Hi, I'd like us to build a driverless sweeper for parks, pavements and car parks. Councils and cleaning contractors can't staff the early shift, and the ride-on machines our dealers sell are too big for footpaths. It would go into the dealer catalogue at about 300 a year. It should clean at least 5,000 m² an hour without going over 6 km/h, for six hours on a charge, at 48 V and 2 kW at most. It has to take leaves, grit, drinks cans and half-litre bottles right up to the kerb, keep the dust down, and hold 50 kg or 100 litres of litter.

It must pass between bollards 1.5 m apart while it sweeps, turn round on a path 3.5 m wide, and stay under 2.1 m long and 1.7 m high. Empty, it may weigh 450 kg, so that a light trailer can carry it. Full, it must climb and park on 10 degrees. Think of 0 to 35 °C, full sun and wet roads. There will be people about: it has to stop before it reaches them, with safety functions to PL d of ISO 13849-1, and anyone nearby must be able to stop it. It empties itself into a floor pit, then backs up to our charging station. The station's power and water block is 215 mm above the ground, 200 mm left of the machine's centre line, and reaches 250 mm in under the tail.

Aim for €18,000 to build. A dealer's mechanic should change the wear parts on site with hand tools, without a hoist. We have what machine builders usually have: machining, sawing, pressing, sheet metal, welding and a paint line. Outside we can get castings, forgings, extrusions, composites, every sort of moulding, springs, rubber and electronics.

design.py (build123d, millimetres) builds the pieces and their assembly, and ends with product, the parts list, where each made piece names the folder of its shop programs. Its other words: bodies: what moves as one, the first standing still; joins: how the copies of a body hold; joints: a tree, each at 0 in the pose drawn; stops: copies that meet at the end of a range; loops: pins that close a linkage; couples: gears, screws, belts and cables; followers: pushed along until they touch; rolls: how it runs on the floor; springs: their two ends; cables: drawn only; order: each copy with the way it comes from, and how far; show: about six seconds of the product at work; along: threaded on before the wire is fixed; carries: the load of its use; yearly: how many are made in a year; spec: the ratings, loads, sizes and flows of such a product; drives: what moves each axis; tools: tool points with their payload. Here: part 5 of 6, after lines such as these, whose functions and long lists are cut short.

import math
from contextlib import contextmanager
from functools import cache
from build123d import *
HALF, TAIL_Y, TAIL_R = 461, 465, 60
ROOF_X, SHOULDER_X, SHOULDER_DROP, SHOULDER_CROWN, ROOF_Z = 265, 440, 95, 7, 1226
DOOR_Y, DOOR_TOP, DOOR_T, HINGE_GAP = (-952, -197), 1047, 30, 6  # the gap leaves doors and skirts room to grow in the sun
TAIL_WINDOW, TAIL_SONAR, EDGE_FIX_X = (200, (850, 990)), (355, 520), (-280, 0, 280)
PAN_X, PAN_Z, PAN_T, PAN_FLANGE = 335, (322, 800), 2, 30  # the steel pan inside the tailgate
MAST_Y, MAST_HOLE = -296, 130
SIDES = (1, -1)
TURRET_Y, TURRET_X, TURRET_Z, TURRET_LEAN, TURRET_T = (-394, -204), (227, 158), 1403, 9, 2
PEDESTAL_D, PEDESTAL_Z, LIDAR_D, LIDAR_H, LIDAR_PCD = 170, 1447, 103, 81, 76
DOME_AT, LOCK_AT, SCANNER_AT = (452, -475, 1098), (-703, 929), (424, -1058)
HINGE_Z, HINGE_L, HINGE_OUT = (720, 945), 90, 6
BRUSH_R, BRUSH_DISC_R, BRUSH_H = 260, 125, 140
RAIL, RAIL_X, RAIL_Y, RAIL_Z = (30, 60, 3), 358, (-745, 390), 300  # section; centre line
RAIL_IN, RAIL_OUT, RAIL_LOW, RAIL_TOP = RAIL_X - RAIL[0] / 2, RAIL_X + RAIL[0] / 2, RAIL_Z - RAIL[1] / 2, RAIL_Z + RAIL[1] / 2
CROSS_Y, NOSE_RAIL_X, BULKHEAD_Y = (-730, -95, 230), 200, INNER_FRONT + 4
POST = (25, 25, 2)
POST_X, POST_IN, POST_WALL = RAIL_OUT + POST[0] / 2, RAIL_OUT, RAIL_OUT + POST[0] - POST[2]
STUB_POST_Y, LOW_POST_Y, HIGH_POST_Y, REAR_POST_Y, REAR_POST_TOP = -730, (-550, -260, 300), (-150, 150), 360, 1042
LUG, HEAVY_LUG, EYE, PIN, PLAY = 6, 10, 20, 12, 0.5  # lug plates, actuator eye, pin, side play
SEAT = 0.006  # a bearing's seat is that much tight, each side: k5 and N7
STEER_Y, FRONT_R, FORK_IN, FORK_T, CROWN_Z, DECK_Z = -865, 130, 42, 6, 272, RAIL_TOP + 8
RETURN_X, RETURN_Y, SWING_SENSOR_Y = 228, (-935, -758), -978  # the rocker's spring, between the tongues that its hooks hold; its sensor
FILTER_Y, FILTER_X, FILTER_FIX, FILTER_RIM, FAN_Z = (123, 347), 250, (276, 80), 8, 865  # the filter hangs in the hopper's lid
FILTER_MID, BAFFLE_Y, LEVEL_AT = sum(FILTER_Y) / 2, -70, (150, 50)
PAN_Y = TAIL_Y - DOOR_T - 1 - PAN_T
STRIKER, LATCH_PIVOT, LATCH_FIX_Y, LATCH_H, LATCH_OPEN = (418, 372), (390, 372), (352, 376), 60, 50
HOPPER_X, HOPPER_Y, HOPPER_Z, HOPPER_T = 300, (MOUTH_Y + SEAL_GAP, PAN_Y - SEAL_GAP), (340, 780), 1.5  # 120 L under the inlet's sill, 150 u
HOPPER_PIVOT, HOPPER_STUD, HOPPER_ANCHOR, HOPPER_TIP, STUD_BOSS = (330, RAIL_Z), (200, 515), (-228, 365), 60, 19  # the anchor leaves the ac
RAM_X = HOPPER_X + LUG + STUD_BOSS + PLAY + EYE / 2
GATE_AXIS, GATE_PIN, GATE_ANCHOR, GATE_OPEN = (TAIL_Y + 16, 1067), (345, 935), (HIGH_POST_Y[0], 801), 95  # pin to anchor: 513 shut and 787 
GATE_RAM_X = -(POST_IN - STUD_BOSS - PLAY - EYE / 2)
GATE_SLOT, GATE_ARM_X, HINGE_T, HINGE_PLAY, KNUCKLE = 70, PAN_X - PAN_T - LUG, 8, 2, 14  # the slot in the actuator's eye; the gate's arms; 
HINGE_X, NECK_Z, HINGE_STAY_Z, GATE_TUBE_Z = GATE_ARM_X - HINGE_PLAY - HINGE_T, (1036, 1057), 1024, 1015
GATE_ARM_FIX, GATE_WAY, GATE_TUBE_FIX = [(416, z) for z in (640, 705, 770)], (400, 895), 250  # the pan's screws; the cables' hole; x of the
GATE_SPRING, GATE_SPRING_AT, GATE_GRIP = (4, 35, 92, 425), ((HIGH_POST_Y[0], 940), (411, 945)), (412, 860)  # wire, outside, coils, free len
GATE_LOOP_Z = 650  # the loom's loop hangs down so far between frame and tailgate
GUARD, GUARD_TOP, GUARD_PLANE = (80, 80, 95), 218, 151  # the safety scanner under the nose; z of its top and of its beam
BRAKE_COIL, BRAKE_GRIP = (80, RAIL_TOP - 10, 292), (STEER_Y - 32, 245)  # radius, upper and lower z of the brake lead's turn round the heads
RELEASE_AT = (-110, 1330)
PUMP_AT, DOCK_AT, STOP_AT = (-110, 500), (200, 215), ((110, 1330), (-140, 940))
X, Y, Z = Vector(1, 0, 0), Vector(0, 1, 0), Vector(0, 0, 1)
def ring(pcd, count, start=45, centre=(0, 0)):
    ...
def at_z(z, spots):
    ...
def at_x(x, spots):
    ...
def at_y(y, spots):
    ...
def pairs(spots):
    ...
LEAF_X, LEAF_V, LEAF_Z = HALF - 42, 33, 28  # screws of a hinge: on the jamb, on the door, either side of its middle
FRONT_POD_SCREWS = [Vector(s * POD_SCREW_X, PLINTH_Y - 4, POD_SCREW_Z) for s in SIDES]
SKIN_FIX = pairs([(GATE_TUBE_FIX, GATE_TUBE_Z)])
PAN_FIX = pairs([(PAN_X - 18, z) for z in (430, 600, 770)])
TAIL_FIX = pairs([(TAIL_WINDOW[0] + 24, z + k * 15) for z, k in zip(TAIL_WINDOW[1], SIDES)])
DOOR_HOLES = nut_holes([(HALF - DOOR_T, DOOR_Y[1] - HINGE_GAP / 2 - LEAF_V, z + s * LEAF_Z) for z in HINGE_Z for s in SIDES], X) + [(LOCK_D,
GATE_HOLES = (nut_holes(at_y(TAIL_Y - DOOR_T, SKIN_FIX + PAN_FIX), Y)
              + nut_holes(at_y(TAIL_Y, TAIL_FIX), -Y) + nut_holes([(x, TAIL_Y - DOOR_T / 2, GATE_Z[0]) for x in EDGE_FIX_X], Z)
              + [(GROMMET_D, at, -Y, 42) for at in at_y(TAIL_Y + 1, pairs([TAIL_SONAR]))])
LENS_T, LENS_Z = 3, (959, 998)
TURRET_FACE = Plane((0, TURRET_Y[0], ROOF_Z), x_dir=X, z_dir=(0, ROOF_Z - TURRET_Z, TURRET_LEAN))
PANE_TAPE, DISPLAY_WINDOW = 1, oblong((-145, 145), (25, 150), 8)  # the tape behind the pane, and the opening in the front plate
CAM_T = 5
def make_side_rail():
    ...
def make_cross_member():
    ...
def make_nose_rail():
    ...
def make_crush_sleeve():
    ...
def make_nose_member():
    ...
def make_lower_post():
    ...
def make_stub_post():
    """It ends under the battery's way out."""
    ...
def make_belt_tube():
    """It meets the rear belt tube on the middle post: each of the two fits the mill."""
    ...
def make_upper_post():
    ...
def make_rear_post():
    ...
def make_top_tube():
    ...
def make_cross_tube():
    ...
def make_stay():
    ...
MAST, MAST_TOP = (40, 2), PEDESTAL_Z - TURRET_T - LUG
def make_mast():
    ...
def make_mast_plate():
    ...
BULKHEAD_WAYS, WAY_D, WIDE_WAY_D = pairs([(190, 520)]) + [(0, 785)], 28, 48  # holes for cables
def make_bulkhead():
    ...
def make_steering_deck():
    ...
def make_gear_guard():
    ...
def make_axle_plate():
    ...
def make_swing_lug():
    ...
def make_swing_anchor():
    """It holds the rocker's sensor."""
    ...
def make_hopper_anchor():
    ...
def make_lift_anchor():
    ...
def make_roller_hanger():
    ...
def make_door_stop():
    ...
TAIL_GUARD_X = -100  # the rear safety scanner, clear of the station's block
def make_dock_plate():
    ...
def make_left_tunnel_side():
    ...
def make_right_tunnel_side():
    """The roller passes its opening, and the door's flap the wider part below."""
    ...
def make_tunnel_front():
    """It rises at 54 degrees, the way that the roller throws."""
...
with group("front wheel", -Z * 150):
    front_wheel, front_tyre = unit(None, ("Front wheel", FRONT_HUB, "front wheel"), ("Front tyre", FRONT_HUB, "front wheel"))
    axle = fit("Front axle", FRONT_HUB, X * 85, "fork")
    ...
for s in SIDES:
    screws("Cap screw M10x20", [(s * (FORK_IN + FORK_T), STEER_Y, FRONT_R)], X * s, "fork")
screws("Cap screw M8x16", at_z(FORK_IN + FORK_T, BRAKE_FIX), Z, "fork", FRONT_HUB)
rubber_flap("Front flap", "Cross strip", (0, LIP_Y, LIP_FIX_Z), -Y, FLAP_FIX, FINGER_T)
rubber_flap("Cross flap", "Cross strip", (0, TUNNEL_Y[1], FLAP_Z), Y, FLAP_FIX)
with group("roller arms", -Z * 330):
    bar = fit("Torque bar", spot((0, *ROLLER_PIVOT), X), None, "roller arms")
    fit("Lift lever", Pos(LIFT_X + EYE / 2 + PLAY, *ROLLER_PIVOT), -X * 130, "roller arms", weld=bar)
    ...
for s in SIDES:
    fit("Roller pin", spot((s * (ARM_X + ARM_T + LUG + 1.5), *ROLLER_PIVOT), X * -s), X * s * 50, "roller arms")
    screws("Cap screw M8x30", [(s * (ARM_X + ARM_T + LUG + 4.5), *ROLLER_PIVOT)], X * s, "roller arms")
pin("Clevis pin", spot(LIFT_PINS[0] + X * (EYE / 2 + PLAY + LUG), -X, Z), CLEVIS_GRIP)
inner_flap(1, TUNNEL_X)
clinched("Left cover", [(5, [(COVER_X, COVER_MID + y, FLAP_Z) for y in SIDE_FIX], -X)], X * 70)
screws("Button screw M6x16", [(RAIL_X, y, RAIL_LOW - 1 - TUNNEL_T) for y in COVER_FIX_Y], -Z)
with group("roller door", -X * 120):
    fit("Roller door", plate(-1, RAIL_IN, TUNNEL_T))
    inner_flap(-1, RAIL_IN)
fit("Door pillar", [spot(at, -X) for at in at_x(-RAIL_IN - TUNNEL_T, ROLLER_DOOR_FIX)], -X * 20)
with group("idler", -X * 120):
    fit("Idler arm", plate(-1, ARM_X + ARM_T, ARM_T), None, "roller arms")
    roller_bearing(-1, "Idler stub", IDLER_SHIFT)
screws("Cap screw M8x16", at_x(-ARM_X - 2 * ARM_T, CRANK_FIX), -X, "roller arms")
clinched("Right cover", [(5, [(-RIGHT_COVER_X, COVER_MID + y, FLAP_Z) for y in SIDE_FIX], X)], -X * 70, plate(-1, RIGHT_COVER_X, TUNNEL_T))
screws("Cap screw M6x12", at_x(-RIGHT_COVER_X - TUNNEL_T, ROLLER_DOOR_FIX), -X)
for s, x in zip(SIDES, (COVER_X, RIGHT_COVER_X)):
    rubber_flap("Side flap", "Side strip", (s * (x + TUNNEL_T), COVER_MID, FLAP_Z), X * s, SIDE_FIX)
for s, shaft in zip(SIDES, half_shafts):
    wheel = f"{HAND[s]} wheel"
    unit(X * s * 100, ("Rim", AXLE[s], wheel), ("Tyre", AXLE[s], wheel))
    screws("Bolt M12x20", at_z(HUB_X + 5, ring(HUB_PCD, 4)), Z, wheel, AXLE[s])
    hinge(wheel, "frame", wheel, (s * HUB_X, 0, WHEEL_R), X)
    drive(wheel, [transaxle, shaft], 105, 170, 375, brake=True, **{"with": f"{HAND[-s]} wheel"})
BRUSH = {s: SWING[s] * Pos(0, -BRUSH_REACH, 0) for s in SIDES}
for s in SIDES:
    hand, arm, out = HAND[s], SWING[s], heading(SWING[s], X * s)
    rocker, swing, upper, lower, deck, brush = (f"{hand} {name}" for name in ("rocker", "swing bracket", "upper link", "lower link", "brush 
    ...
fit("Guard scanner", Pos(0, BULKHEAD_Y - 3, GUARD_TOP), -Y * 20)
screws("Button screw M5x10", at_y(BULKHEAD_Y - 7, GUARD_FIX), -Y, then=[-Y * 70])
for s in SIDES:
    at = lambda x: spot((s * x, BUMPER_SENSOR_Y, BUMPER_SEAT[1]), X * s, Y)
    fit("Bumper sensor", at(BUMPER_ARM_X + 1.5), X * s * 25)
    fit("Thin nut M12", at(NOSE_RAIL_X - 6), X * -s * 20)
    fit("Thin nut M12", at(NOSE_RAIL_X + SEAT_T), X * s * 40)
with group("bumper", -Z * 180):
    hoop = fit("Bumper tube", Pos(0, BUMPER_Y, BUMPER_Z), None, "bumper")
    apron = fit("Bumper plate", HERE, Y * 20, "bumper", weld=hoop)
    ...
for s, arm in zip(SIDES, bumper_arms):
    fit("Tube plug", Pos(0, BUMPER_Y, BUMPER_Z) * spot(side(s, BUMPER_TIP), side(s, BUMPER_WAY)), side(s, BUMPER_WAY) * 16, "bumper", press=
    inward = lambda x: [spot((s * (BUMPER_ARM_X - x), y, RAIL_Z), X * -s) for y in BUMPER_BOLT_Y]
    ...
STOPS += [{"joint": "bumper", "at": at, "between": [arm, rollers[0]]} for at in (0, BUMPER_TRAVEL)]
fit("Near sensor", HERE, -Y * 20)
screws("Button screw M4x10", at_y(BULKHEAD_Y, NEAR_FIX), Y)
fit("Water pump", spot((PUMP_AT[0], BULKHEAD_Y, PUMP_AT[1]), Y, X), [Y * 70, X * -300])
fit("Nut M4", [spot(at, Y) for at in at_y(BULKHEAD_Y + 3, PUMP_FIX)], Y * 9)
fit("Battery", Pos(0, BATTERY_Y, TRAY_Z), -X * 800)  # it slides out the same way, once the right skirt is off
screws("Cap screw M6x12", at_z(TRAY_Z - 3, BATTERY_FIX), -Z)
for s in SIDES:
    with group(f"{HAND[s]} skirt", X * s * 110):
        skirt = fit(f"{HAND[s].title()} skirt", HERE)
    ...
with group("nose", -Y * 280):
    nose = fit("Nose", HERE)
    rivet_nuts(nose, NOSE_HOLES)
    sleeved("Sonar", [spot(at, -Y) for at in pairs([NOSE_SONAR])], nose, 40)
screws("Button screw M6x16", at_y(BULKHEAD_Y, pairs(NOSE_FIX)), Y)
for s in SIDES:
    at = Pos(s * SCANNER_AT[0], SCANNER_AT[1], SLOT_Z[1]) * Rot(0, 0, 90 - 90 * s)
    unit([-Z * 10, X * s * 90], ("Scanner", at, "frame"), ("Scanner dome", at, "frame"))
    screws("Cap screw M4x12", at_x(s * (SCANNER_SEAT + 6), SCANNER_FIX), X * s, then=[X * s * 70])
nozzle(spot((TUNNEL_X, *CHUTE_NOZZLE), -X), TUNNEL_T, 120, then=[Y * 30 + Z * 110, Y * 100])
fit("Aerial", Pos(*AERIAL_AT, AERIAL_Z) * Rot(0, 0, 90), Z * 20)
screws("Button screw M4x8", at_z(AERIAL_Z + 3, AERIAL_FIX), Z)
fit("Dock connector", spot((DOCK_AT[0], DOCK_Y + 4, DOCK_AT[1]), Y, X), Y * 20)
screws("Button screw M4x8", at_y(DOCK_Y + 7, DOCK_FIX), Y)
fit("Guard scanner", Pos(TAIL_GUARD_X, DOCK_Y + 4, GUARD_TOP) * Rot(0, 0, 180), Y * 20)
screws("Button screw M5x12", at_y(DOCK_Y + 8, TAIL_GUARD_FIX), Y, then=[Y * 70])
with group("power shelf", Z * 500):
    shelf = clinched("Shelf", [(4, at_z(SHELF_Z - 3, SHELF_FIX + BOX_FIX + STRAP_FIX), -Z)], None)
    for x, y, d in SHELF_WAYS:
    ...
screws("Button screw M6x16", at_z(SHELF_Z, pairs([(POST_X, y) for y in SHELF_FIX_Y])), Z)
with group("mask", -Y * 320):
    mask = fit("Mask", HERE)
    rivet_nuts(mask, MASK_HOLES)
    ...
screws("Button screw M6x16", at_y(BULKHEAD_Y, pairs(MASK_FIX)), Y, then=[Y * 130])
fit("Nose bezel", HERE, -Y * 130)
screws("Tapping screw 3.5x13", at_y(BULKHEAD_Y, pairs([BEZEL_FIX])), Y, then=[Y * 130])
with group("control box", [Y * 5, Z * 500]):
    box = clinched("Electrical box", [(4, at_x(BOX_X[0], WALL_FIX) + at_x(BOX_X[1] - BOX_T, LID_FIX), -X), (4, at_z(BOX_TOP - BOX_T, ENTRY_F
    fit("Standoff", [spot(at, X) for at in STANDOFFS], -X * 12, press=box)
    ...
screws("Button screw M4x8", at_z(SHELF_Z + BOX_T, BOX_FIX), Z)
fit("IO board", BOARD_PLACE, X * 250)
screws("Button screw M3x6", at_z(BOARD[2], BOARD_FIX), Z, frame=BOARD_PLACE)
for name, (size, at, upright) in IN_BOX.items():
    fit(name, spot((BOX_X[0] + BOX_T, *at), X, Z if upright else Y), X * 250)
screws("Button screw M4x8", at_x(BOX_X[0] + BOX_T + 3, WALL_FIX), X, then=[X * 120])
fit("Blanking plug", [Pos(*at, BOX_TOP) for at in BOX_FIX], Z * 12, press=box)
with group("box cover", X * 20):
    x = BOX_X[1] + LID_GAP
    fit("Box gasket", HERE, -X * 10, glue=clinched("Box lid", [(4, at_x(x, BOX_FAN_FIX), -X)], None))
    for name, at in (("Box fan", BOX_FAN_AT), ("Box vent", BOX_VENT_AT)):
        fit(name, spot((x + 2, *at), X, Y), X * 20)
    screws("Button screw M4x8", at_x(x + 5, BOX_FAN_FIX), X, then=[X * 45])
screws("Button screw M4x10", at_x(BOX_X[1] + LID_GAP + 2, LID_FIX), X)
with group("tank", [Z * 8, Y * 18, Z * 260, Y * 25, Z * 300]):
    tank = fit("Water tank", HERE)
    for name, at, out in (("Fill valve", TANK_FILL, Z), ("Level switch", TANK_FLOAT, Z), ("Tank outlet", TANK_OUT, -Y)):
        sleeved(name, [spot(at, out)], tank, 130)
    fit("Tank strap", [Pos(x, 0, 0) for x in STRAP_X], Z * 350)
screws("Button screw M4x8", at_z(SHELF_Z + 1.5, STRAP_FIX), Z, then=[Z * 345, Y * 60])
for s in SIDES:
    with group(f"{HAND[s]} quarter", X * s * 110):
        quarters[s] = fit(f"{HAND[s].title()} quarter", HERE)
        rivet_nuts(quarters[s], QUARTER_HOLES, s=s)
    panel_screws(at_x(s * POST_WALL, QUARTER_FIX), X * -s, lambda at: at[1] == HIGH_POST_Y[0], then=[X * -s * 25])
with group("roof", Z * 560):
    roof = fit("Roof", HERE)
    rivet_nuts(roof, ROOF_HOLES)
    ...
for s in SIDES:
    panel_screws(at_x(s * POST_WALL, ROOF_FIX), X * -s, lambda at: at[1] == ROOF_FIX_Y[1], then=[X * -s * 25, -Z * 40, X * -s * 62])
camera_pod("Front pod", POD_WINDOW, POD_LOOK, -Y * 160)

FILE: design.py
screws("Button screw M6x16", FRONT_POD_SCREWS, -Y)


def button(name, at, wall, body="frame"):
    fit(name, spot(at, Y), Y * 50, body)
    fit("Button nut", spot(Vector(at) - Y * wall, -Y), -Y * 50, body)


with group("turret", Z * 230):
    shell = fit("Turret shell", HERE)
    front = fit("Turret front", TURRET_FACE.offset(-LENS_T - PANE_TAPE - TURRET_T).location, -Y * 20, weld=shell)
    fit("Turret back", spot((0, TURRET_Y[1], ROOF_Z), -Y, X), Y * 20, weld=shell)
    fit("Pedestal", Pos(0, MAST_Y, PEDESTAL_Z) * Rot(180, 0, 0), Z * 20, weld=shell)
    for name, (x, z) in (("Stop button", STOP_AT[0]), ("Release button", RELEASE_AT)):
        button(name, (x, TURRET_Y[1], z), TURRET_T)
    tape = fit("Pane tape", TURRET_FACE.offset(-LENS_T - PANE_TAPE).location, TURRET_FACE.z_dir * 10, glue=front)
    with group("display", TURRET_FACE.z_dir * 30):
        pane = fit("Turret pane", TURRET_FACE.offset(-LENS_T).location, None, glue=tape)
        fit("Display", TURRET_FACE.offset(-LENS_T).location, Y * 20, glue=pane)
LIDAR = Pos(0, MAST_Y, PEDESTAL_Z)
unit(Z * 20, ("Lidar", LIDAR, "frame"), ("Lidar cap", LIDAR, "frame"))
screws("Cap screw M5x16", at_z(MAST_TOP, ring(LIDAR_PCD, 3, -90, (0, MAST_Y))), -Z, then=[-Z * 390])


# doors
def hang(places, body):
    """Hinges on a door; returns the last leaf and flap."""
    for at in places:
        parts = unit(heading(at, Y) * 60, ("Hinge leaf", at, "frame"), ("Hinge flap", at, body))
        screws("Button screw M6x16", [(-HINGE_OUT - DOOR_T - 3, -LEAF_V, k * LEAF_Z) for k in SIDES], -X, body, at)
    return parts


def fix(places, drop, x):
    """The hinges' screws in the jamb; they come by way of a gap at x."""
    for at in places:
        screws("Button screw M6x16", [(LEAF_X - HALF - HINGE_OUT, 0, k * LEAF_Z) for k in SIDES], -Y, frame=at, then=[heading(at, -Y) * drop, X * (x - point(at, (LEAF_X - HALF - HINGE_OUT, 0, 0)).X)])


for s in SIDES:
    door, lock = f"{HAND[s]} door", f"{HAND[s]} lock"
    hinges, barrel = [spot((s * (HALF + HINGE_OUT), DOOR_Y[1] - HINGE_GAP / 2, z), Z * s, X * s) for z in HINGE_Z], spot((s * HALF, *LOCK_AT), X * s, Y * s)
    with group(door, X * s * 100):
        panel = fit(door.capitalize(), HERE, None, door)
        rivet_nuts(panel, DOOR_HOLES, door, s)
        knuckles = hang(hinges, door)
        lock_parts = unit(X * s * 75, ("Lock body", barrel, door), ("Lock plug", barrel, lock))
        fit("Button nut", barrel * spot((0, 0, -DOOR_T), -Z), X * -s * 45, door)
    fix(hinges, 5, s * RAIL_IN)
    fit("Lock cam", barrel * Pos(0, 0, -LOCK_L - CAM_T), [X * -s * 42, Y * 400, X * -s * 80, Y * 850], lock)
    fit("Cam washer", barrel * spot((0, 0, -LOCK_L - CAM_T), -Z), X * -s * 42, lock)
    screws("Button screw M5x12", [(0, 0, -LOCK_L - CAM_T - 1.2)], -Z, lock, barrel, [X * -s * 24])
    # shut, the door is held by its lock's cam behind the jamb; open, by hand
    hinge(door, "frame", door, hinges[0].position, Z * s, (0, DOOR_OPEN), after={lock: 90}, holds_by="hand")
    hinge(lock, door, lock, barrel.position, -X, (0, 90), holds_by=lock_parts)
    STOPS += [{"joint": door, "at": DOOR_OPEN, "between": knuckles}, {"joint": door, "at": 0, "between": [panel, f"Door buffer-{1 + (s < 0)}"]}]

# the tailgate's actuator, and the hopper
GATE_ENDS = Vector(GATE_RAM_X, *GATE_ANCHOR), Vector(GATE_RAM_X, *GATE_PIN)
opener = ram("tailgate ram", "Gate ram", *GATE_ENDS, -Z, "frame", "tailgate", [X * 30, Y * 680], (-12, 287), 10)
clip(GATE_STUD, EYE + 2 * PLAY, "frame")
studs = [Vector(POST_IN - SPRING_STUD, *at) for at in GATE_SPRING_AT]
along = (studs[1] - studs[0]).normalized() * PIN / 2
spring("Gate spring", "frame", studs[0] + along, "tailgate", studs[1] - along, Y * 640)
fit("Mouth gasket", HERE, Y * 20, glue="Mouth plate-1")
for y, member in zip(CROSS_Y[1:], cross[1:]):
    fit("Hopper pad", [Pos(s * 220, y, RAIL_TOP) for s in SIDES], Z * 20, glue=member)
for s in SIDES:
    fit("Rail plug", Pos(s * RAIL_X, RAIL_Y[1], RAIL_Z), Y * 20, press=rails[s])
HOPPER_RAMS = {}

with group("hopper", Y * 760):
    tub = fit("Hopper tub", HERE, None, "hopper")
    wall = fit("Hopper front", HERE, -Y * 20, "hopper", weld=tub)
    with group("hopper top", Z * 120):
        lid = fit("Hopper lid", HERE, None, "hopper", weld=tub)
        fit("Clinch nut M6", [spot(at, -Z) for at in at_z(FILTER_Z - HOPPER_T, FILTER_SCREWS)], -Z * 6, "hopper", press=lid)
        fit("Hopper baffle", HERE, -Z * 30, "hopper", weld=lid)
    bosses = {}
    for s in SIDES:
        cheek_plate = fit("Hopper cheek", plate(s, HOPPER_X, LUG), X * s * 20, "hopper", weld=tub)
        bosses[s] = fit("Hopper boss", spot((s * (HOPPER_X + LUG), *HOPPER_PIVOT), X * s), X * s * 20, "hopper", weld=cheek_plate)
        fit("Hopper stud", spot((s * (HOPPER_X + LUG + STUD_BOSS), *HOPPER_STUD), X * s), X * s * 20, "hopper", weld=cheek_plate)
    fit("Hopper seal", HERE, Y * 20, "hopper", clamp=tub)
    sleeved("Sonar", [spot((*LEVEL_AT, FILTER_Z - 5), -Z)], lid, -40, "hopper")
    fit("Filter", HERE, Z * 70, "hopper")  # what is shaken off it drops into the hopper; it is changed through the open tailgate
    with group("fan", Z * 30):
        hood = fit("Filter hood", HERE, None, "hopper")
        fit("Clinch nut M4", [spot(at, -Z) for at in at_z(FAN_Z - HOOD_T, FAN_FIX)], -Z * 6, "hopper", press=hood)
        fit("Hood end", [Pos(0, y, 0) for y in (HOOD_Y[0], HOOD_Y[1] - HOOD_T)], -Z * 100, "hopper", weld=hood)
        fit(f"Cable bush {SHAKER_WAY_D}", Pos(*SHAKER_WAY, FAN_Z), Z * 8, "hopper", press=hood)
        with group("shaker", -Z * 90):
            fit("Shaker bar", HERE, None, "hopper")
            fit("Filter shaker", Pos(*SHAKER_AT, HOOD_LOW + 3), Z * 20, "hopper")
            screws("Button screw M4x6", at_z(HOOD_LOW + 6, SHAKER_FIX), Z, "hopper")
            fit("Bobbin", [Pos(*at, BOBBIN_Z) for at in BOBBIN_AT], Z * 20, "hopper")
            screws("Button screw M6x8", at_z(BOBBIN_Z - 3, BOBBIN_AT), -Z, "hopper")
        screws("Button screw M6x8", at_z(FAN_Z, BOBBIN_AT), Z, "hopper")
        fit("Fan", Pos(*FAN_AT, FAN_Z) * Rot(0, 0, 90), Z * 20, "hopper")
        screws("Button screw M4x8", at_z(FAN_Z + 3, FAN_FIX), Z, "hopper")
    screws("Button screw M6x20", at_z(HOOD_LOW + HOOD_T, FILTER_SCREWS), Z, "hopper")
    for s in SIDES:
        fit("Hopper bush", spot((s * (HOPPER_X + 1), *HOPPER_PIVOT), X * s), X * s * 45, "hopper", press=bosses[s])
        HOPPER_RAMS[s] = ram(f"{HAND[s]} hopper ram", "Hopper ram", Vector(s * RAM_X, *HOPPER_ANCHOR), Vector(s * RAM_X, *HOPPER_STUD), Z, "frame", "hopper", X * s * 40, (-3, 246), 10)
        fit("Shoulder screw", spot((s * (HOPPER_X + LUG + STUD_BOSS), *HOPPER_STUD), X * s), X * s * 50, "hopper")
for s in SIDES:
    pivot = spot((s * (RAIL_OUT - HOPPER_SHANK), *HOPPER_PIVOT), X * s, -Y)
    fit("Hopper pin", pivot, X * -s * 90)
    fit("Washer M16", pivot * Pos(0, 0, HOPPER_SHANK), X * s * 12)
    clip(pivot, HOPPER_GRIP, "frame", 16)
    pin("Anchor pin", spot((s * (RAM_X + EYE / 2 + PLAY + HEAVY_LUG), *HOPPER_ANCHOR), X * -s, Y), ANCHOR_GRIP, then=[Y * 170, Z * 200, X * -s * 31])
# the controller lets the hopper tip only when the tailgate actuator's outer end switch says open; it stops it on its pads by the potentiometers, ahead of the end switches
UNLATCHED = {f"{HAND[s]} latch": LATCH_OPEN for s in SIDES}
hinge("hopper", "frame", "hopper", (0, *HOPPER_PIVOT), -X, (0, HOPPER_TIP), after={**UNLATCHED, "tailgate": GATE_OPEN})
drive("hopper", HOPPER_RAMS[1], 930, 1020, 3)

# the latches draw the pan onto the seal, which asks 115 N of each, and hold it against the load
for s in SIDES:
    latch = f"{HAND[s]} latch"
    parts = unit([Z * 20, Y * 150], (latch.capitalize(), HERE, "frame"), (f"{HAND[s].title()} hook", HERE, latch))
    screws("Cap screw M6x70", [(s * RAIL_X, y, RAIL_TOP + 1 + LATCH_H) for y in LATCH_FIX_Y], Z)
    hinge(latch, "frame", latch, (s * RAIL_IN, *LATCH_PIVOT), X, (0, LATCH_OPEN))
    drive(latch, parts, 12, 20, 30)

# Tailgate. The actuator only pushes: its eye is slotted, so the gate shuts by its weight and its spring, with 90 N at most on the hopper's upper rim in the last 75 mm,
# and 55 N at its foot lift it by 25 degrees. The spring pulls 100 N when shut and 270 when open; the actuator then pushes 530.
with group("tailgate", Y * 170):
    gate = fit("Tailgate", HERE, None, "tailgate")
    rivet_nuts(gate, GATE_HOLES, "tailgate")
    with group("gate frame", -Y * 80):
        tie = fit("Gate tube", across(2 * GATE_ARM_X, PAN_Y + PAN_T - POST[0] / 2, GATE_TUBE_Z), None, "tailgate")
        gate_arms = [fit("Gate arm", plate(s, GATE_ARM_X, LUG), X * s * 20, "tailgate", weld=tie) for s in SIDES]
        fit("Spring stud", spot((GATE_ARM_X + LUG, *GATE_SPRING_AT[1]), X), X * 20, "tailgate", weld=gate_arms[0])
        for s, arm in zip(SIDES, gate_arms):
            fit("Cable bush 28", spot((s * GATE_ARM_X, *GATE_WAY), X * -s), X * -s * 8, "tailgate", press=arm)
        fit("Cord grip", spot((GATE_ARM_X + LUG, *GATE_GRIP), X, Z), X * 10, "tailgate", glue=gate_arms[0])
        with group("gate pan", Y * 100):
            pan = fit("Gate pan", HERE, None, "tailgate")
            for s in SIDES:
                fit("Striker", spot((s * PAN_X, *STRIKER), X * s), X * s * 20, "tailgate", weld=pan)
        for s in SIDES:
            screws("Button screw M6x8", at_x(s * PAN_X, GATE_ARM_FIX), X * s, "tailgate")
    panel_screws(at_y(PAN_Y, PAN_FIX + SKIN_FIX), -Y, lambda at: at[0] < 0, "tailgate", [-Y * 25])
    sleeved("Sonar", [spot(at, Y) for at in at_y(TAIL_Y + 1, pairs([TAIL_SONAR]))], gate, 40, "tailgate")
    fit("Safety edge", HERE, -Z * 20, "tailgate")
    screws("Button screw M6x16", [(x, EDGE_Y, EDGE_Z - 5) for x in EDGE_FIX_X], -Z, "tailgate", then=[-Z * 40])
STEPS[-1][-1]["aside"] = {f"{HAND[s].title()} hook-1": [0, 0, 28] for s in SIDES}  # the hooks stand open for it
for s in SIDES:  # open, the right hinge takes about 600 N, and 1050 when the actuator stalls
    fit("Hinge screw", spot((s * GATE_ARM_X, *GATE_AXIS), X * -s), X * -s * 32, "tailgate")
    fit("Plain nut M10", spot((s * (GATE_ARM_X + LUG), *GATE_AXIS), X * s), X * s * 15, "tailgate")
pin("Clevis pin", spot(GATE_ENDS[1] + X * (EYE / 2 + PLAY + LUG), -X, Z), CLEVIS_GRIP, "tailgate", then=[X * 200, Y * 180])
with group("tail panel", Y * 60):
    tail = fit("Tail panel", HERE, None, "tailgate")
    button("Stop button", (STOP_AT[1][0], TAIL_Y + 1 + TAIL_T, STOP_AT[1][1]), TAIL_T, "tailgate")
    sleeved("Dome camera", [spot(at, Y) for at in at_y(TAIL_Y + 7, [TAIL_CAMERA])], tail, 50, "tailgate")
panel_screws(at_y(TAIL_Y + 1 + TAIL_T, TAIL_FIX), Y, lambda at: at[0] < 0, "tailgate")
hinge("tailgate", "frame", "tailgate", (0, *GATE_AXIS), X, (0, GATE_OPEN), after=UNLATCHED)
drive("tailgate", opener, 91, 100, 5)  # 1000 N on 91 mm at least, and on 148 when open

# the side brushes come last
for s in SIDES:
    fit("Side brush", BRUSH[s], -Z * 40, f"{HAND[s]} brush")
    screws("Cap screw M6x25", at_z(BRUSH_H - 18, ring(BRUSH_PCD, 3, 60)), -Z, f"{HAND[s]} brush", BRUSH[s])


# ---------------------------------------------------------------- cables and hoses
def plug(copy, at, along):
    """A lead's end on a copy that moves: its body, place and direction."""
    name, number = copy.rsplit("-", 1)
    place = PLACES[name][int(number) - 1]
    return [next(body for body, members in BODIES.items() if copy in members), listed(point(place, at)), listed(heading(place, along))]


def stations(body, d, *corners):
    """A run on one body, its corners rounded."""
    p, found = [Vector(c) for c in corners], []
    ways = [(b - a).normalized() for a, b in zip(p, p[1:])]
    for k, at in enumerate(p):
        u, v = ways[max(k - 1, 0)], ways[min(k, len(ways) - 1)]
        run = 3.5 * d * math.tan(math.radians(u.get_angle(v)) / 2)
        for there, way in ((at - u * run, u), (at + v * run, v)):
            if not found or (there - Vector(found[-1][1])).length > 1:
                found.append([body, listed(there), listed(way)])
    return found


def cable(d, *corners, on="frame", end=(), finish="black rubber"):
    """From the last corner a free loop hangs to the end."""
    return {"d": d, "finish": finish, "through": [*stations(on, d, *corners), *end]}


def branch(loom, d, *corners):
    """A lead that lies in a loom as far as its own first corner."""
    way, start = loom["through"], Vector(corners[0])
    detour = lambda k: sum((Vector(at) - start).length for _, at, _ in way[k:k + 2]) - math.dist(way[k][1], way[k + 1][1])
    k = min(range(len(way) - 1), key=detour)
    return {**loom, "d": d, "through": [*way[:k + 1], *stations(way[k][0], d, *corners)]}


def hose(d, *corners, end=()):
    return cable(d, *corners, end=end, finish="black plastic")


def nozzle_lead(s):
    """The hose's way round a brush motor."""
    deck = f"Brush deck-{1 + (s < 0)}"
    return [plug(deck, (s * 76, -190, 275), -Y), plug(deck, (s * 60, -310, 235), -Y), plug(deck, (s * 26, -358, 222), X * -s), plug(deck, NOZZLE_AT - NOZZLE_WAY * 9, NOZZLE_WAY)]


HOPPER_LOOM = cable(8, (210, -610, 950), (210, -610, 1010), (210, -490, 1010), (210, -490, 650), (366, -490, 650), (366, 255, 650), (366, 255, 375), (310, 255, 375), (312, 255, 262), (312, 285, 262),
                    end=stations("hopper", 8, (312, 352, 270), (312, 385, 320), (312, 385, 812), (312, 325, 812), (264, 290, 812), (264, 235, 812), (264, 235, 880), (140, 235, 880), (140, 235, 965), (65, 235, 965)))  # it passes under the pivot, and slackens as the hopper tips
# the tailgate's loop is long enough to leave both its grips in wide bends when the gate is open
TAIL_LOOM = cable(7, (230, -630, 950), (230, -630, 1000), (288, -630, 1000), (288, -508, 1000), (288, -508, 890), (363, -470, 890), (363, REAR_POST_Y, 890), (363, REAR_POST_Y, GATE_LOOP_Z),
                  end=stations("tailgate", 7, (343, GATE_GRIP[0], GATE_LOOP_Z), (343, *GATE_GRIP), (355, *GATE_WAY), (300, *GATE_WAY), (300, 424, 992), (-140, 424, 992), (-140, 392, 970), (-140, 392, 940), (-140, 428, 940)))
LATCH_LOOM = cable(5, (210, -650, 950), (210, -650, 985), (160, -650, 992), (160, -460, 992), (160, -460, 640), (366, -460, 640), (366, 235, 640), (366, 235, 400), (362, 290, 375), (362, 328, 375))
BUMPER_LOOM = cable(4, (210, -690, 950), (210, -690, 965), (148, -690, 965), (148, -905, 965), (148, -905, 860), (245, -975, 860), (245, -975, 445), (251, -845, 445), (251, -845, 222), (280, -862, 222), (280, -862, 250), (236.5, -862, 250))
RIGHT_BUMPER_LOOM = branch(BUMPER_LOOM, 4, (245, -975, 510), (245, -975, 480), (200, -948, 448), (-251, -948, 448), (-251, -845, 448), (-251, -845, 222), (-280, -862, 222), (-280, -862, 250), (-236.5, -862, 250))
COIL_LOOM = cable(4, (210, -790, 950), (210, -790, 970), (160, -790, 970), (160, -790, 730), (0, -790, 730), (0, -790, 697))
STOP_LOOM = cable(4, (230, -690, 950), (230, -690, 1130), (260, -690, 1130), (260, -660, 1130), (40, -660, 1130), (40, -280, 1130), (40, -280, 1330), (110, -280, 1330), (110, -250, 1330))


def brake_coil(body, angles):
    """The front brake's lead goes once round the headstock, free between its grips: at 70 degrees of lock its radius is 67 or 99."""
    r, high, low = BRAKE_COIL
    return [[body, listed(Vector(0, STEER_Y, high + (low - high) * a / 360) + X.rotate(Axis.Z, -a) * r), listed(-Y.rotate(Axis.Z, -a))] for a in angles]


# 48 V, 60 A: battery (135 Ah), 80 A fuse, isolator, contactor, distributor; the minus returns by the distributor's bar, and the frame carries no current. Its breakers
#   feed the traction controller (63 A: transaxle motor, encoder, axle brake and front brake), the roller driver (32 A: roller motor, Hall sensors) and the box (32 A, 6 mm2),
#   where the brush driver (both brush motors), the steering driver (servo, brake, encoder) and the fan share it. Cables pass into the box uncut and end on their unit's own plug.
# 24 V, 20 A: the converter, on a 16 A breaker ahead of the contactor. It feeds the computer (lidars, scanners, cameras, display, aerial), the safety controller and through it the
#   IO board, whose nine bridges drive the eight actuators and the pair of latches, whose four switches run pump, shaker, head lamps and markers, and which reads the actuators'
#   potentiometers, the end switches of tailgate and latches, the sonars and the level switch.
# The converter also feeds both safety scanners and the box's fan. The safety controller acts in two channels, whatever the computer does, and reads the traction encoder for speed and direction:
#   a stop button drops the contactor, lets all three brakes fall in and takes the board's supply; nothing else does the first or the last;
#   the front scanner's field (as wide as the swung-out brushes, or 1.4 m at up to 0.3 m/s between bollards, and up to 1.8 m long with the speed), a bumper sensor or a swing sensor takes the torque off, applies the brakes and stops
#   the brushes; from standstill it then frees reverse alone, at 0.1 m/s, so that the machine backs off. With a field muted, as the rear one is to dock, it allows no more than 0.1 m/s;
#   in reverse the rear scanner's field, up to 1.8 m long too, and the tailgate's edge stop it in the same way and free forward; when the edge is touched, the board, which keeps its supply, lifts the gate.
# Held down, the release button on the turret feeds the three brakes from the converter's breaker, ahead of the contactor, with the torque off, so that the machine can be pushed
#   and steered; for a flat battery the axle's and the front brake each have a hand lever.
CABLES = [
    cable(10, (-80, -809, 570), (-80, -893, 570), (8, -893, 570), (8, -893, 735), (205, -898, 735), (205, -898, 657)),  # battery plus to main fuse
    cable(10, (-60, -809, 570), (-60, -877, 570), (12, -877, 570), (12, -877, 712), (60, -825, 712), (60, -825, 672)),  # battery minus to distributor
    cable(10, (225, -898, 657), (225, -898, 725), (305, -894, 725), (305, -894, 687)),  # main fuse to isolator
    cable(10, (325, -894, 687), (325, -894, 780), (-8, -894, 780), (-8, -800, 780), (-8, -800, 697)),  # isolator to contactor
    cable(6, (315, -886, 687), (315, -886, 755), (60, -886, 755), (60, -841, 755), (60, -841, 672)),  # isolator to the converter's breaker
    cable(10, (-8, -780, 697), (-8, -780, 740), (62, -808, 740), (62, -808, 672)),  # contactor to distributor
    cable(10, (58, -792, 672), (58, -792, 722), (0, -670, 722), (0, -670, 682)),  # distributor to traction controller
    cable(8, (64, -778, 672), (64, -778, 705), (120, -650, 705), (120, -650, 667)),  # distributor to roller driver
    cable(6, (80, -830, 664), (80, -830, 695), (125, -825, 695), (125, -825, 667)),  # distributor to converter
    cable(4, (437, -927, 508), (369, -927, 508), (369, -217, 503), (435.8, -217, 503)),  # left first to second side sonar
    cable(4, (435.8, -207, 503), (385, -207, 503), (385, 260, 503), (360, 280, 470), (360, 357, 470), (360, 357, 436), (431, 357, 436)),  # left second to third side sonar
    cable(4, (431, 367, 436), (385, 367, 436), (385, 367, 511.1), (381.9, 410.9, 511.1), (425.2, 423.9, 502.4)),  # left third sonar to marker
    cable(4, (-437, -927, 508), (-369, -927, 508), (-369, -217, 503), (-435.8, -217, 503)),  # right first to second side sonar
    cable(4, (-435.8, -207, 503), (-385, -207, 503), (-385, 260, 503), (-360, 280, 470), (-360, 357, 470), (-360, 357, 436), (-431, 357, 436)),  # right second to third side sonar
    cable(4, (-431, 367, 436), (-385, 367, 436), (-385, 367, 511.1), (-381.9, 410.9, 511.1), (-425.2, 423.9, 502.4)),  # right third sonar to marker
    cable(5, (210, -770, 925), (210, -770, 903), (278, -742, 903), (278, -742, 700), (284, -810, 700), (261, -810, 700)),  # in the box: 24 V to the safety controller
    cable(4, (261, -822, 695), (294, -822, 695), (294, -822, 730), (294, -710, 730), (294, -710, 885), (208, -710, 885)),  # in the box: board supply, from the safety controller
    cable(4, (230, -635, 925), (230, -635, 856), (230, -655, 836), (230, -655, 816), (208, -655, 816)),  # in the box: actuator loom
    cable(4, (230, -605, 925), (230, -605, 885), (208, -605, 885)),  # in the box: switched loads
    cable(4, (230, -655, 925), (230, -655, 885), (208, -655, 885)),  # in the box: signals
    cable(4, (230, -620, 925), (230, -620, 885), (208, -620, 885)),  # in the box: end switches
    cable(6, (250, -810, 950), (250, -810, 1040), (180, -810, 1040), (180, -810, 750), (180, -550, 750), (-360, -550, 750), (-360, -505, 750), (-360, -505, 362), (-360, -780, 362), end=[plug("Right brush motor-1", (89, 21, GEARBOX_Z + 88), -Y)]),  # right brush motor
    cable(6, (120, -780, 667), (120, -780, 690), (180, -780, 690), (180, -830, 690), (180, -830, 980), (130, -830, 980), (130, -770, 980), (210, -770, 980), (210, -770, 950)),  # 24 V to the box
    hose(6, (-130, -970, 528), (-130, -970, 560), (-130, -825, 560), (-300, -825, 560), (-300, -825, 362), (-346, -825, 362), (-346, -850, 362), end=nozzle_lead(-1)),  # hose to the right nozzle
    cable(5, (230, -790, 950), (230, -790, 1050), (230, -840, 1050), (180, -840, 1050), (180, -840, 670), (180, -980, 670), (180, -980, 430), (280, -980, 430), (280, -930, 430), (280, -930, 400), end=[plug("Small ram case-3", (14, 27, 60), -X)]),  # left swing actuator
    cable(5, (230, -770, 950), (230, -770, 990), (170, -770, 990), (170, -810, 990), (170, -810, 670), (170, -980, 670), (170, -980, 430), (-280, -980, 430), (-280, -930, 430), (-280, -930, 400), end=[plug("Small ram case-5", (-14, 27, 60), X)]),  # right swing actuator
    cable(5, (250, -790, 950), (250, -790, 970), (290, -790, 970), (290, -850, 970), (180, -850, 970), (180, -850, 680), (180, -970, 680), (-30, -970, 680), (-30, -970, 500), (-64, -970, 500)),  # water pump
    cable(4, (210, -730, 950), (210, -730, 970), (0, -730, 970), (0, -900, 970), (0, -925, 974), (0, -1025, 974), (0, -1039, 976)),  # front camera
    cable(4, (250, -690, 950), (250, -690, 1090), (340, -690, 1090), (340, -320, 1090), (370, -320, 1092), (450, -320, 1092), (461, -320, 1087)),  # left side camera
    cable(4, (250, -710, 950), (250, -710, 1100), (250, -680, 1100), (340, -680, 1100), (340, -480, 1100), (370, -475, 1098), (422, -475, 1098)),  # left dome camera

    cable(4, (210, -710, 950), (210, -710, 1120), (-290, -710, 1120), (-290, -620, 1120), (-340, -620, 1120), (-340, -320, 1120), (-340, -320, 1090), (-370, -320, 1092), (-450, -320, 1092), (-461, -320, 1087)),  # right side camera
    cable(4, (210, -670, 950), (210, -670, 1130), (-280, -670, 1130), (-280, -670, 1100), (-340, -670, 1100), (-340, -480, 1100), (-370, -475, 1098), (-422, -475, 1098)),  # right dome camera
    cable(10, (0, -610, 682), (0, -610, 760), (0, -540, 760), (-360, -540, 760), (-360, -420, 760), (-360, -420, 690), (-360, -490, 690), (-360, -490, 390), (-360, -280, 390), (-150, -280, 390), (-150, -280, 320), (-150, -120, 320), (-150, -120, 250), (-150, 93, 250)),  # traction controller to transaxle motor
    cable(8, (130, -610, 667), (130, -610, 700), (130, -510, 700), (130, -510, 580), (130, -570, 580), (360, -570, 580), (360, -570, 500), (360, -300, 500), (360, -300, 360), (120, -300, 360), (120, -300, 290), (120, -200, 290), (60, -200, 290), (60, -260, 290), (60, -260, 260), end=[plug("Roller motor-1", (0, 0, -240), Z)]),  # roller driver to roller motor
    cable(5, (0, -630, 682), (0, -630, 770), (0, -540, 770), (-350, -540, 770), (-350, -500, 770), (-350, -500, 340), (-350, -270, 340), (-310, -270, 340), (-310, -270, 300), (-310, -130, 300), (-120, -130, 300), (-120, -130, 250), (-120, 93, 250)),  # traction controller to brake and encoder
    cable(8, (208, 249, 215), (208, 205, 215), (330, 205, 215), (330, 272, 215), (330, 272, 340), (330, -160, 340), (330, -160, 284), (284, -278, 284), (284, -278, 384), (350, -278, 384), (349, -400, 343), (349, -822, 343), (250, -822, 350), (250, -822, 500), (-30, -822, 500), (-30, -880, 500), (-30, -880, 560), (-30, -809, 560)),  # dock to battery
    cable(8, (80, -800, 664), (80, -800, 700), (170, -800, 700), (170, -800, 920), (170, -630, 920), (110, -630, 920), (110, -630, 980), (210, -630, 980), (210, -630, 950)),  # 48 V to the box
    COIL_LOOM,  # contactor coil
    branch(COIL_LOOM, 4, (160, -790, 800), (160, -790, 770), (160, -690, 745), (15, -660, 745), (15, -660, 682)),  # safety controller to traction controller: torque off, brake release, encoder
    cable(8, (210, -830, 950), (210, -830, 980), (210, -920, 980), (140, -920, 980), (140, -920, 920), (140, -980, 920), (140, -980, 580), (140, -870, 580), (109, -870, 580)),  # steering motor
    hose(8, (-190, -897, 655), (-190, -940, 650), (-190, -970, 650), (-250, -970, 650), (-250, -970, 500), (-156, -970, 500)),  # hose from the tank to the pump
    hose(8, (192, 249, 215), (192, 205, 215), (80, 205, 250), (-330, 205, 250), (-330, 272, 250), (-330, 272, 340), (-330, -160, 340), (-330, -160, 284), (-330, -255, 284), (-330, -255, 345), (-366, -300, 420), (-360, -330, 480), (-360, -330, 800), (-190, -330, 800), (-190, -530, 800), (-190, -530, 1010), (-190, -660, 1010), (-190, -660, 981)),  # hose from the dock to the fill valve
    cable(6, (230, -830, 950), (230, -830, 1015), (272, -830, 1015), (272, -525, 1015), (272, -525, 700), (348, -525, 700), (348, -525, 400), (360, -560, 362), (360, -780, 362), end=[plug("Left brush motor-1", (-89, 21, GEARBOX_Z + 88), -Y)]),  # left brush motor
    hose(6, (-90, -970, 528), (-90, -970, 552), (-90, -920, 552), (300, -920, 552), (300, -835, 552), (300, -835, 362), (346, -835, 362), (346, -860, 362), end=nozzle_lead(1)),  # hose to the left nozzle
    cable(5, (230, -810, 950), (230, -810, 990), (230, -860, 990), (180, -860, 990), (180, -860, 690), (180, -990, 690), (180, -990, 430), (310, -990, 430), (310, -950, 430), (380, -950, 430), (380, -820, 430), (380, -820, 400), end=[plug("Small ram case-2", (0, 41, 45), -Y)]),  # left lift actuator
    cable(6, (230, -610, 950), (230, -610, 1050), (390, -610, 1050), (390, -180, 1050), (390, -180, 630), (390, -230, 630), (340, -230, 630), (340, -230, 530), end=[plug("Hopper ram case-1", (0, 68, 70), -Y)]),  # left hopper actuator
    cable(5, (210, -810, 950), (210, -810, 990), (210, -850, 990), (170, -850, 990), (170, -850, 690), (170, -990, 690), (170, -990, 430), (-310, -990, 430), (-310, -950, 430), (-380, -950, 430), (-380, -820, 430), (-380, -820, 400), end=[plug("Small ram case-4", (0, 41, 45), -Y)]),  # right lift actuator
    cable(6, (230, -590, 950), (230, -590, 980), (230, -540, 980), (180, -540, 980), (180, -540, 750), (-340, -540, 750), (-340, -540, 650), (-390, -540, 650), (-390, -230, 650), (-340, -230, 650), (-340, -230, 530), end=[plug("Hopper ram case-2", (0, 68, 70), -Y)]),  # right hopper actuator
    hose(6, (-110, -970, 528), (-110, -970, 555), (-110, -908, 555), (-60, -908, 540), (285, -908, 540), (285, -810, 540), (285, -810, 376), (367, -810, 376), (367, -420, 376), (386, -335, 480), (386, -335, 565), (349.5, -335, 565)),  # hose to the chute nozzle
    cable(5, (250, -590, 950), (250, -590, 970), (250, -550, 970), (180, -550, 970), (180, -550, 780), (-270, -550, 780), (-270, -490, 780), (-350, -490, 780), (-350, -490, 350), (-350, -290, 350), (-300, -290, 350), (-300, -290, 300), (-300, -180, 300), (-300, -180, 250), end=[plug("Small ram case-1", (14, 27, 60), -X)]),  # roller actuator
    cable(6, (210, -590, 950), (210, -590, 980), (150, -590, 980), (150, -590, 930), (150, -300, 930), (150, -300, 830), (-350, -300, 830), (-350, -300, 750), (-350, -215, 750), end=[plug("Gate ram case-1", (0, 48, 21.5), Z)]),  # tailgate actuator
    HOPPER_LOOM,  # fan
    branch(HOPPER_LOOM, 5, (312, 385, 760), (312, 385, 820), (-140, 385, 820), (-140, 385, 905), (-140, 295, 905), (-140, 295, 816), (-140, 260, 816)),  # filter shaker
    cable(5, (230, -750, 950), (230, -750, 1040), (160, -750, 1040), (160, -750, 670), (160, -980, 670), (160, -980, 460), (-50, -980, 460), (-50, -870, 460), (-23, -870, 460)),  # steering encoder
    cable(4, (210, -750, 950), (210, -750, 1000), (210, -790, 1000), (-190, -790, 1000), (-190, -790, 975)),  # tank level switch
    cable(6, (230, -650, 950), (230, -650, 1140), (50, -650, 1140), (50, -260, 1140), (0, -260, 1140), (0, -258, 1180), (0, -258, 1447)),  # roof lidar
    cable(5, (230, -670, 950), (230, -670, 1140), (40, -670, 1140), (40, -310, 1140), (40, -310, 1310), (40, -370, 1310)),  # display
    STOP_LOOM,  # turret stop button
    branch(STOP_LOOM, 4, (40, -280, 1270), (40, -280, 1300), (40, -255, 1300), (-60, -255, 1300), (-60, -280, 1330), (-110, -280, 1330), (-110, -244, 1330)),  # release button
    TAIL_LOOM,  # tailgate stop button
    branch(TAIL_LOOM, 4, (0, 424, 992), (-50, 424, 992), (-50, 415, 960), (-50, 442, 960)),  # rear camera
    branch(TAIL_LOOM, 4, (343, 412, 800), (343, 412, 835), (360, 424, 835), (355, 420, 520), (355, 436, 520)),  # left rear sonar
    branch(TAIL_LOOM, 4, (343, 412, 805), (343, 412, 845), (366, 424, 845), (366, 424, 300), (366, 465, 300), (350, 465, 300)),  # safety edge
    branch(TAIL_LOOM, 4, (-80, 424, 992), (-300, 424, 992), (-300, *GATE_WAY), (-355, *GATE_WAY), (-355, 420, 815), (-355, 420, 520), (-355, 436, 520)),  # right rear sonar
    LATCH_LOOM,  # left latch
    branch(LATCH_LOOM, 5, (160, -460, 700), (160, -460, 640), (-366, -460, 640), (-366, 235, 640), (-366, 235, 400), (-362, 290, 375), (-362, 328, 375)),  # right latch
    BUMPER_LOOM,  # left bumper sensor
    RIGHT_BUMPER_LOOM,  # right bumper sensor
    *[branch(loom, 4, (s * 251, -845, 265), (s * 251, -845, 235), (s * RETURN_X, SWING_SENSOR_Y, 235), (s * RETURN_X, SWING_SENSOR_Y, 279)) for s, loom in zip(SIDES, (BUMPER_LOOM, RIGHT_BUMPER_LOOM))],  # swing sensors
    branch(RIGHT_BUMPER_LOOM, 4, (-60, -948, 448), (-100, -963, 448), (-100, -963, 205), (-100, -1044, 205), (-GUARD[0] / 2, -1044, 205)),  # front safety scanner
    branch(HOPPER_LOOM, 4, (311, 255, 330), (312, 255, 262), (290, 225, 245), (-185, 225, 245), (-185, 289, 205), (TAIL_GUARD_X - GUARD[0] / 2, 289, 205)),  # rear safety scanner
    branch(BUMPER_LOOM, 4, (245, -975, 780), (245, -975, 750), (270, -988, 720), (325, -988, 720), (325, -1030, 720)),  # left front stop button
    branch(BUMPER_LOOM, 4, (148, -905, 930), (148, -905, 905), (120, -930, 880), (-325, -930, 880), (-325, -980, 830), (-325, -980, 720), (-325, -1030, 720)),  # right front stop button
    cable(5, (15, -615, 682), (15, -615, 708), (92, -562.5, 708), (92, -562.5, 601), (125, -610, 601), (125, -807, 601), (125, -807, 360), (125, -765, 360), (125, -765, 320), (80, -790, 320), (80, -825, 320),  # front brake
          end=[*brake_coil("frame", (0, 45, 90, 135)), *brake_coil("fork", (225, 270, 315)),
               *stations("fork", 5, (80, STEER_Y, 292), (80, -897, 288), (58, -897, 262), (58, *BRAKE_GRIP), (58, -897, 215), (62, -918, 185), (62, -918, 150), (42, -918, 150))]),
    cable(6, (250, -610, 950), (250, -610, 990), (240, -570, 1040), (240, -570, 1111), (-27, -570, 1111), (-27, 130, 1111)),  # aerial
    cable(6, (230, -730, 950), (230, -730, 980), (-50, -730, 980), (-50, -900, 980), (-50, -900, 790), (0, -900, 790), (0, -940, 790), (0, -970, 785), (0, -1004, 785)),  # near sensor
    branch(HOPPER_LOOM, 4, (264, 272, 812), (264, 50, 812), (200, 50, 830), (150, 50, 830), (150, 50, 805)),  # hopper level sensor
    cable(4, (250, -750, 950), (250, -750, 970), (300, -750, 970), (300, -880, 970), (300, -880, 940), (170, -880, 940), (170, -880, 970), (200, -880, 974), (244.2, -892.9, 974), (269.9, -963.4, 974)),  # left head lamp
    cable(4, (250, -730, 950), (250, -730, 980), (250, -760, 980), (190, -760, 980), (190, -760, 950), (190, -940, 950), (190, -940, 910), (190, -980, 910), (190, -980, 580), (190, -950, 580), (190, -950, 530), (190, -990, 524), (190, -1058, 524), (424, -1058, 524), (424, -1058, 479)),  # left scanner
    cable(3, (230, -710, 950), (230, -710, 990), (230, -740, 990), (230, -740, 960), (260, -740, 960), (260, -890, 960), (260, -890, 870), (260, -990, 870), (190, -990, 870), (190, -990, 470), (190, -960, 470), (190, -960, 500), (190, -990, 516), (190, -1070, 516), (190, -1070, 340), (190, -1145, 340), (190, -1145, 262), (215, -1145, 262), (215, -1157, 262)),  # left nose sonar
    cable(4, (250, -770, 950), (250, -770, 980), (320, -770, 980), (320, -880, 980), (320, -880, 790), (320, -970, 790), (320, -970, 510), (320, -940, 510), (360, -940, 510), (385, -937, 508), (437, -937, 508)),  # left side sonars
    cable(4, (250, -830, 950), (250, -830, 990), (250, -890, 990), (160, -890, 990), (160, -920, 990), (-160, -920, 990), (-160, -850, 990), (-240, -850, 990), (-240, -880, 990), (-244.2, -892.9, 974), (-269.9, -963.4, 974)),  # right head lamp
    cable(4, (250, -670, 950), (250, -670, 980), (280, -670, 980), (280, -670, 950), (280, -890, 950), (280, -890, 790), (150, -890, 790), (150, -980, 790), (150, -980, 530), (-50, -980, 530), (-50, -950, 530), (-190, -950, 530), (-190, -990, 524), (-190, -1058, 524), (-424, -1058, 524), (-424, -1058, 479)),  # right scanner
    cable(3, (250, -650, 950), (250, -650, 980), (300, -650, 980), (300, -650, 950), (270, -650, 950), (270, -890, 950), (270, -890, 800), (150, -890, 800), (150, -990, 800), (150, -990, 460), (-190, -990, 460), (-190, -960, 460), (-190, -960, 500), (-190, -990, 516), (-190, -1070, 516), (-190, -1070, 340), (-190, -1145, 340), (-190, -1145, 262), (-215, -1145, 262), (-215, -1157, 262)),  # right nose sonar
    cable(4, (250, -630, 950), (250, -630, 970), (250, -600, 970), (220, -600, 970), (220, -820, 970), (170, -820, 970), (170, -820, 680), (170, -880, 680), (20, -880, 680), (20, -880, 600), (20, -910, 600), (-360, -910, 600), (-360, -910, 510), (-360, -940, 510), (-385, -937, 508), (-437, -937, 508)),  # right side sonars
    cable(4, (261, -798, 690), (297, -798, 690), (297, -660, 690), (297, -660, 715), (354, -660, 715)),  # in the box: 24 V to its fan, with a plug at the lid
    cable(5, (250, -740, 925), (250, -740, 840), (290, -740, 840), (290, -830, 840), (261, -830, 840)),  # in the box: computer
    cable(8, (210, -630, 925), (210, -630, 905), (270, -645, 865), (270, -645, 760), (236, -645, 760)),  # in the box: 48 V to the brush driver
    cable(6, (236, -675, 760), (260, -675, 760), (260, -675, 690), (236, -675, 690)),  # in the box: on to the steering driver
    cable(6, (230, -830, 925), (230, -830, 902), (276, -800, 902), (276, -800, 770), (276, -660, 770), (236, -660, 760)),  # in the box: brush motors
    cable(6, (210, -830, 925), (210, -830, 902), (280, -852, 902), (280, -852, 665), (280, -700, 665), (275, -650, 690), (236, -650, 690)),  # in the box: steering motor
]


if __name__ == "__main__":
    assembly = Compound(children=[
        *[at * piece for piece in [make_cross_member()] for at in PLACES["Cross member"]],  # Cross member
        *[at * piece for piece in [make_side_rail()] for at in PLACES["Side rail"]],  # Side rail
        *[at * piece for piece in [make_nose_rail()] for at in PLACES["Nose rail"]],  # Nose rail
        *[at * piece for piece in [make_crush_sleeve()] for at in PLACES["Crush sleeve"]],  # Crush sleeve
        *[at * piece for piece in [make_nose_member()] for at in PLACES["Nose member"]],  # Nose member
        *[at * piece for piece in [make_steering_deck()] for at in PLACES["Steering deck"]],  # Steering deck
        *[at * piece for piece in [make_gear_guard()] for at in PLACES["Gear guard"]],  # Gear guard
        *[at * piece for piece in [make_dock_plate()] for at in PLACES["Dock plate"]],  # Dock plate
        *[at * piece for piece in [make_lift_anchor()] for at in PLACES["Lift anchor"]],  # Lift anchor
        *[at * piece for piece in [make_axle_plate()] for at in PLACES["Axle plate"]],  # Axle plate
        *[at * piece for piece in [make_swing_lug()] for at in PLACES["Swing lug"]],  # Swing lug
        *[at * piece for piece in [make_swing_anchor()] for at in PLACES["Swing anchor"]],  # Swing anchor
        *[at * piece for piece in [make_hopper_anchor()] for at in PLACES["Hopper anchor"]],  # Hopper anchor
        *[at * piece for piece in [make_roller_hanger()] for at in PLACES["Roller hanger"]],  # Roller hanger
        *[at * piece for piece in [make_left_tunnel_side()] for at in PLACES["Left tunnel side"]],  # Left tunnel side
        *[at * piece for piece in [make_right_tunnel_side()] for at in PLACES["Right tunnel side"]],  # Right tunnel side
        *[at * piece for piece in [make_tunnel_back()] for at in PLACES["Tunnel back"]],  # Tunnel back
        *[at * piece for piece in [make_clinch_nut(5)] for at in PLACES["Clinch nut M5"]],  # Clinch nut M5
        *[at * piece for piece in [make_tunnel_front()] for at in PLACES["Tunnel front"]],  # Tunnel front
        *[at * piece for piece in [make_battery_tray()] for at in PLACES["Battery tray"]],  # Battery tray
        *[at * piece for piece in [make_clinch_nut(6)] for at in PLACES["Clinch nut M6"]],  # Clinch nut M6
        *[at * piece for piece in [make_mouth_plate()] for at in PLACES["Mouth plate"]],  # Mouth plate
        *[at * piece for piece in [make_bulkhead()] for at in PLACES["Bulkhead"]],  # Bulkhead
        *[at * piece for piece in [make_clinch_stud()] for at in PLACES["Clinch stud"]],  # Clinch stud
        *[at * piece for piece in [make_stub_post()] for at in PLACES["Stub post"]],  # Stub post
        *[at * piece for piece in [make_lower_post()] for at in PLACES["Lower post"]],  # Lower post
        *[at * piece for piece in [make_belt_tube()] for at in PLACES["Belt tube"]],  # Belt tube
        *[at * piece for piece in [make_upper_post()] for at in PLACES["Upper post"]],  # Upper post
        *[at * piece for piece in [make_rear_post()] for at in PLACES["Rear post"]],  # Rear post
        *[at * piece for piece in [make_top_tube()] for at in PLACES["Top tube"]],  # Top tube
        *[at * piece for piece in [make_door_stop()] for at in PLACES["Door stop"]],  # Door stop
        *[at * piece for piece in [make_gate_stud()] for at in PLACES["Gate stud"]],  # Gate stud
        *[at * piece for piece in [make_cross_tube()] for at in PLACES["Cross tube"]],  # Cross tube
        *[at * piece for piece in [make_stay()] for at in PLACES["Stay"]],  # Stay
        *[at * piece for piece in [make_mast()] for at in PLACES["Mast"]],  # Mast
        *[at * piece for piece in [make_mast_plate()] for at in PLACES["Mast plate"]],  # Mast plate
        *[at * piece for piece in [make_rivet_nut()] for at in PLACES["Rivet nut"]],  # Rivet nut
        *[at * piece for piece in [make_ring(16, 18 + 4 * SEAT, LUG)] for at in PLACES["Hanger bush"]],  # Hanger bush
        *[at * piece for piece in [make_buffer()] for at in PLACES["Door buffer"]],  # Door buffer
        *[at * piece for piece in [make_cord_grip(17)] for at in PLACES["Tall cord grip"]],  # Tall cord grip
        *[at * piece for piece in [make_cord_grip(10)] for at in PLACES["Cord grip"]],  # Cord grip
        *[at * piece for piece in [make_cable_bush(WAY_D)] for at in PLACES["Cable bush 28"]],  # Cable bush 28
        *[at * piece for piece in [make_transaxle()] for at in PLACES["Transaxle"]],  # Transaxle
        *[at * piece for piece in [make_half_shaft()] for at in PLACES["Half shaft"]],  # Half shaft
        *[at * piece for piece in [make_screw("ISO4762", 10, 25)] for at in PLACES["Cap screw M10x25"]],  # Cap screw M10x25
        *[at * piece for piece in [make_rim()] for at in PLACES["Rim"]],  # Rim
        *[at * piece for piece in [make_tyre()] for at in PLACES["Tyre"]],  # Tyre
        *[at * piece for piece in [make_screw("ISO4017", 12, 20)] for at in PLACES["Bolt M12x20"]],  # Bolt M12x20
        *[at * piece for piece in [make_headstock()] for at in PLACES["Headstock"]],  # Headstock
        *[at * piece for piece in [make_screw("ISO4762", 8, 16)] for at in PLACES["Cap screw M8x16"]],  # Cap screw M8x16
        *[at * piece for piece in [make_fork_crown()] for at in PLACES["Fork crown"]],  # Fork crown
        *[at * piece for piece in [make_fork_leg()] for at in PLACES["Fork leg"]],  # Fork leg
        *[at * piece for piece in [make_stem()] for at in PLACES["Stem"]],  # Stem
        *[at * piece for piece in [make_ring(40, 62, 7)] for at in PLACES["Stem seal"]],  # Stem seal
        *[at * piece for piece in [make_taper_cone()] for at in PLACES["Taper cone"]],  # Taper cone
        *[at * piece for piece in [make_taper_cup()] for at in PLACES["Taper cup"]],  # Taper cup

        *[at * piece for piece in [make_ring(30.05, 60, 0.5)] for at in PLACES["Cover ring"]],  # Cover ring
        *[at * piece for piece in [make_locknut()] for at in PLACES["Locknut"]],  # Locknut
        *[at * piece for piece in [make_key(8, 7, 24)] for at in PLACES["Key 8x7x24"]],  # Key 8x7x24
        *[at * piece for piece in [make_steering_gear()] for at in PLACES["Steering gear"]],  # Steering gear
        *[at * piece for piece in [make_screw("ISO4026", 6, 10)] for at in PLACES["Set screw M6x10"]],  # Set screw M6x10
        *[at * piece for piece in [make_steering_bridge()] for at in PLACES["Steering bridge"]],  # Steering bridge
        *[at * piece for piece in [make_steering_motor()] for at in PLACES["Steering motor"]],  # Steering motor
        *[at * piece for piece in [make_steering_shaft()] for at in PLACES["Steering shaft"]],  # Steering shaft
        *[at * piece for piece in [make_screw("ISO4762", 5, 14)] for at in PLACES["Cap screw M5x14"]],  # Cap screw M5x14
        *[at * piece for piece in [make_steering_pinion()] for at in PLACES["Steering pinion"]],  # Steering pinion
        *[at * piece for piece in [make_screw("ISO4026", 6, 8)] for at in PLACES["Set screw M6x8"]],  # Set screw M6x8
        *[at * piece for piece in [make_screw("ISO4762", 6, 12)] for at in PLACES["Cap screw M6x12"]],  # Cap screw M6x12
        *[at * piece for piece in [make_encoder()] for at in PLACES["Steering encoder"]],  # Steering encoder
        *[at * piece for piece in [make_screw("ISO7380", 4, 8)] for at in PLACES["Button screw M4x8"]],  # Button screw M4x8
        *[at * piece for piece in [make_front_wheel()] for at in PLACES["Front wheel"]],  # Front wheel
        *[at * piece for piece in [make_front_tyre()] for at in PLACES["Front tyre"]],  # Front tyre
        *[at * piece for piece in [make_front_axle()] for at in PLACES["Front axle"]],  # Front axle
        *[at * piece for piece in [make_race(20, 47, 14, outer=False)] for at in PLACES["Wheel bearing inner"]],  # Wheel bearing inner
        *[at * piece for piece in [make_race(20, 47, 14, outer=True)] for at in PLACES["Wheel bearing outer"]],  # Wheel bearing outer
        *[at * piece for piece in [make_screw("ISO4762", 10, 20)] for at in PLACES["Cap screw M10x20"]],  # Cap screw M10x20
        *[at * piece for piece in [make_cross_flap()] for at in PLACES["Cross flap"]],  # Cross flap
        *[at * piece for piece in [make_cross_strip()] for at in PLACES["Cross strip"]],  # Cross strip
        *[at * piece for piece in [make_screw("ISO7380", 5, 12)] for at in PLACES["Button screw M5x12"]],  # Button screw M5x12
        *[at * piece for piece in [make_torque_bar()] for at in PLACES["Torque bar"]],  # Torque bar
        *[at * piece for piece in [make_lift_lever()] for at in PLACES["Lift lever"]],  # Lift lever
        *[at * piece for piece in [make_drive_arm()] for at in PLACES["Drive arm"]],  # Drive arm
        *[at * piece for piece in [make_idler_arm()] for at in PLACES["Idler arm"]],  # Idler arm
        *[at * piece for piece in [make_bearing_housing()] for at in PLACES["Bearing housing"]],  # Bearing housing
        *[at * piece for piece in [make_race(25, 47, 12, outer=True)] for at in PLACES["Roller bearing outer"]],  # Roller bearing outer
        *[at * piece for piece in [make_race(25, 47, 12, outer=False)] for at in PLACES["Roller bearing inner"]],  # Roller bearing inner
        *[at * piece for piece in [make_drive_stub()] for at in PLACES["Drive stub"]],  # Drive stub
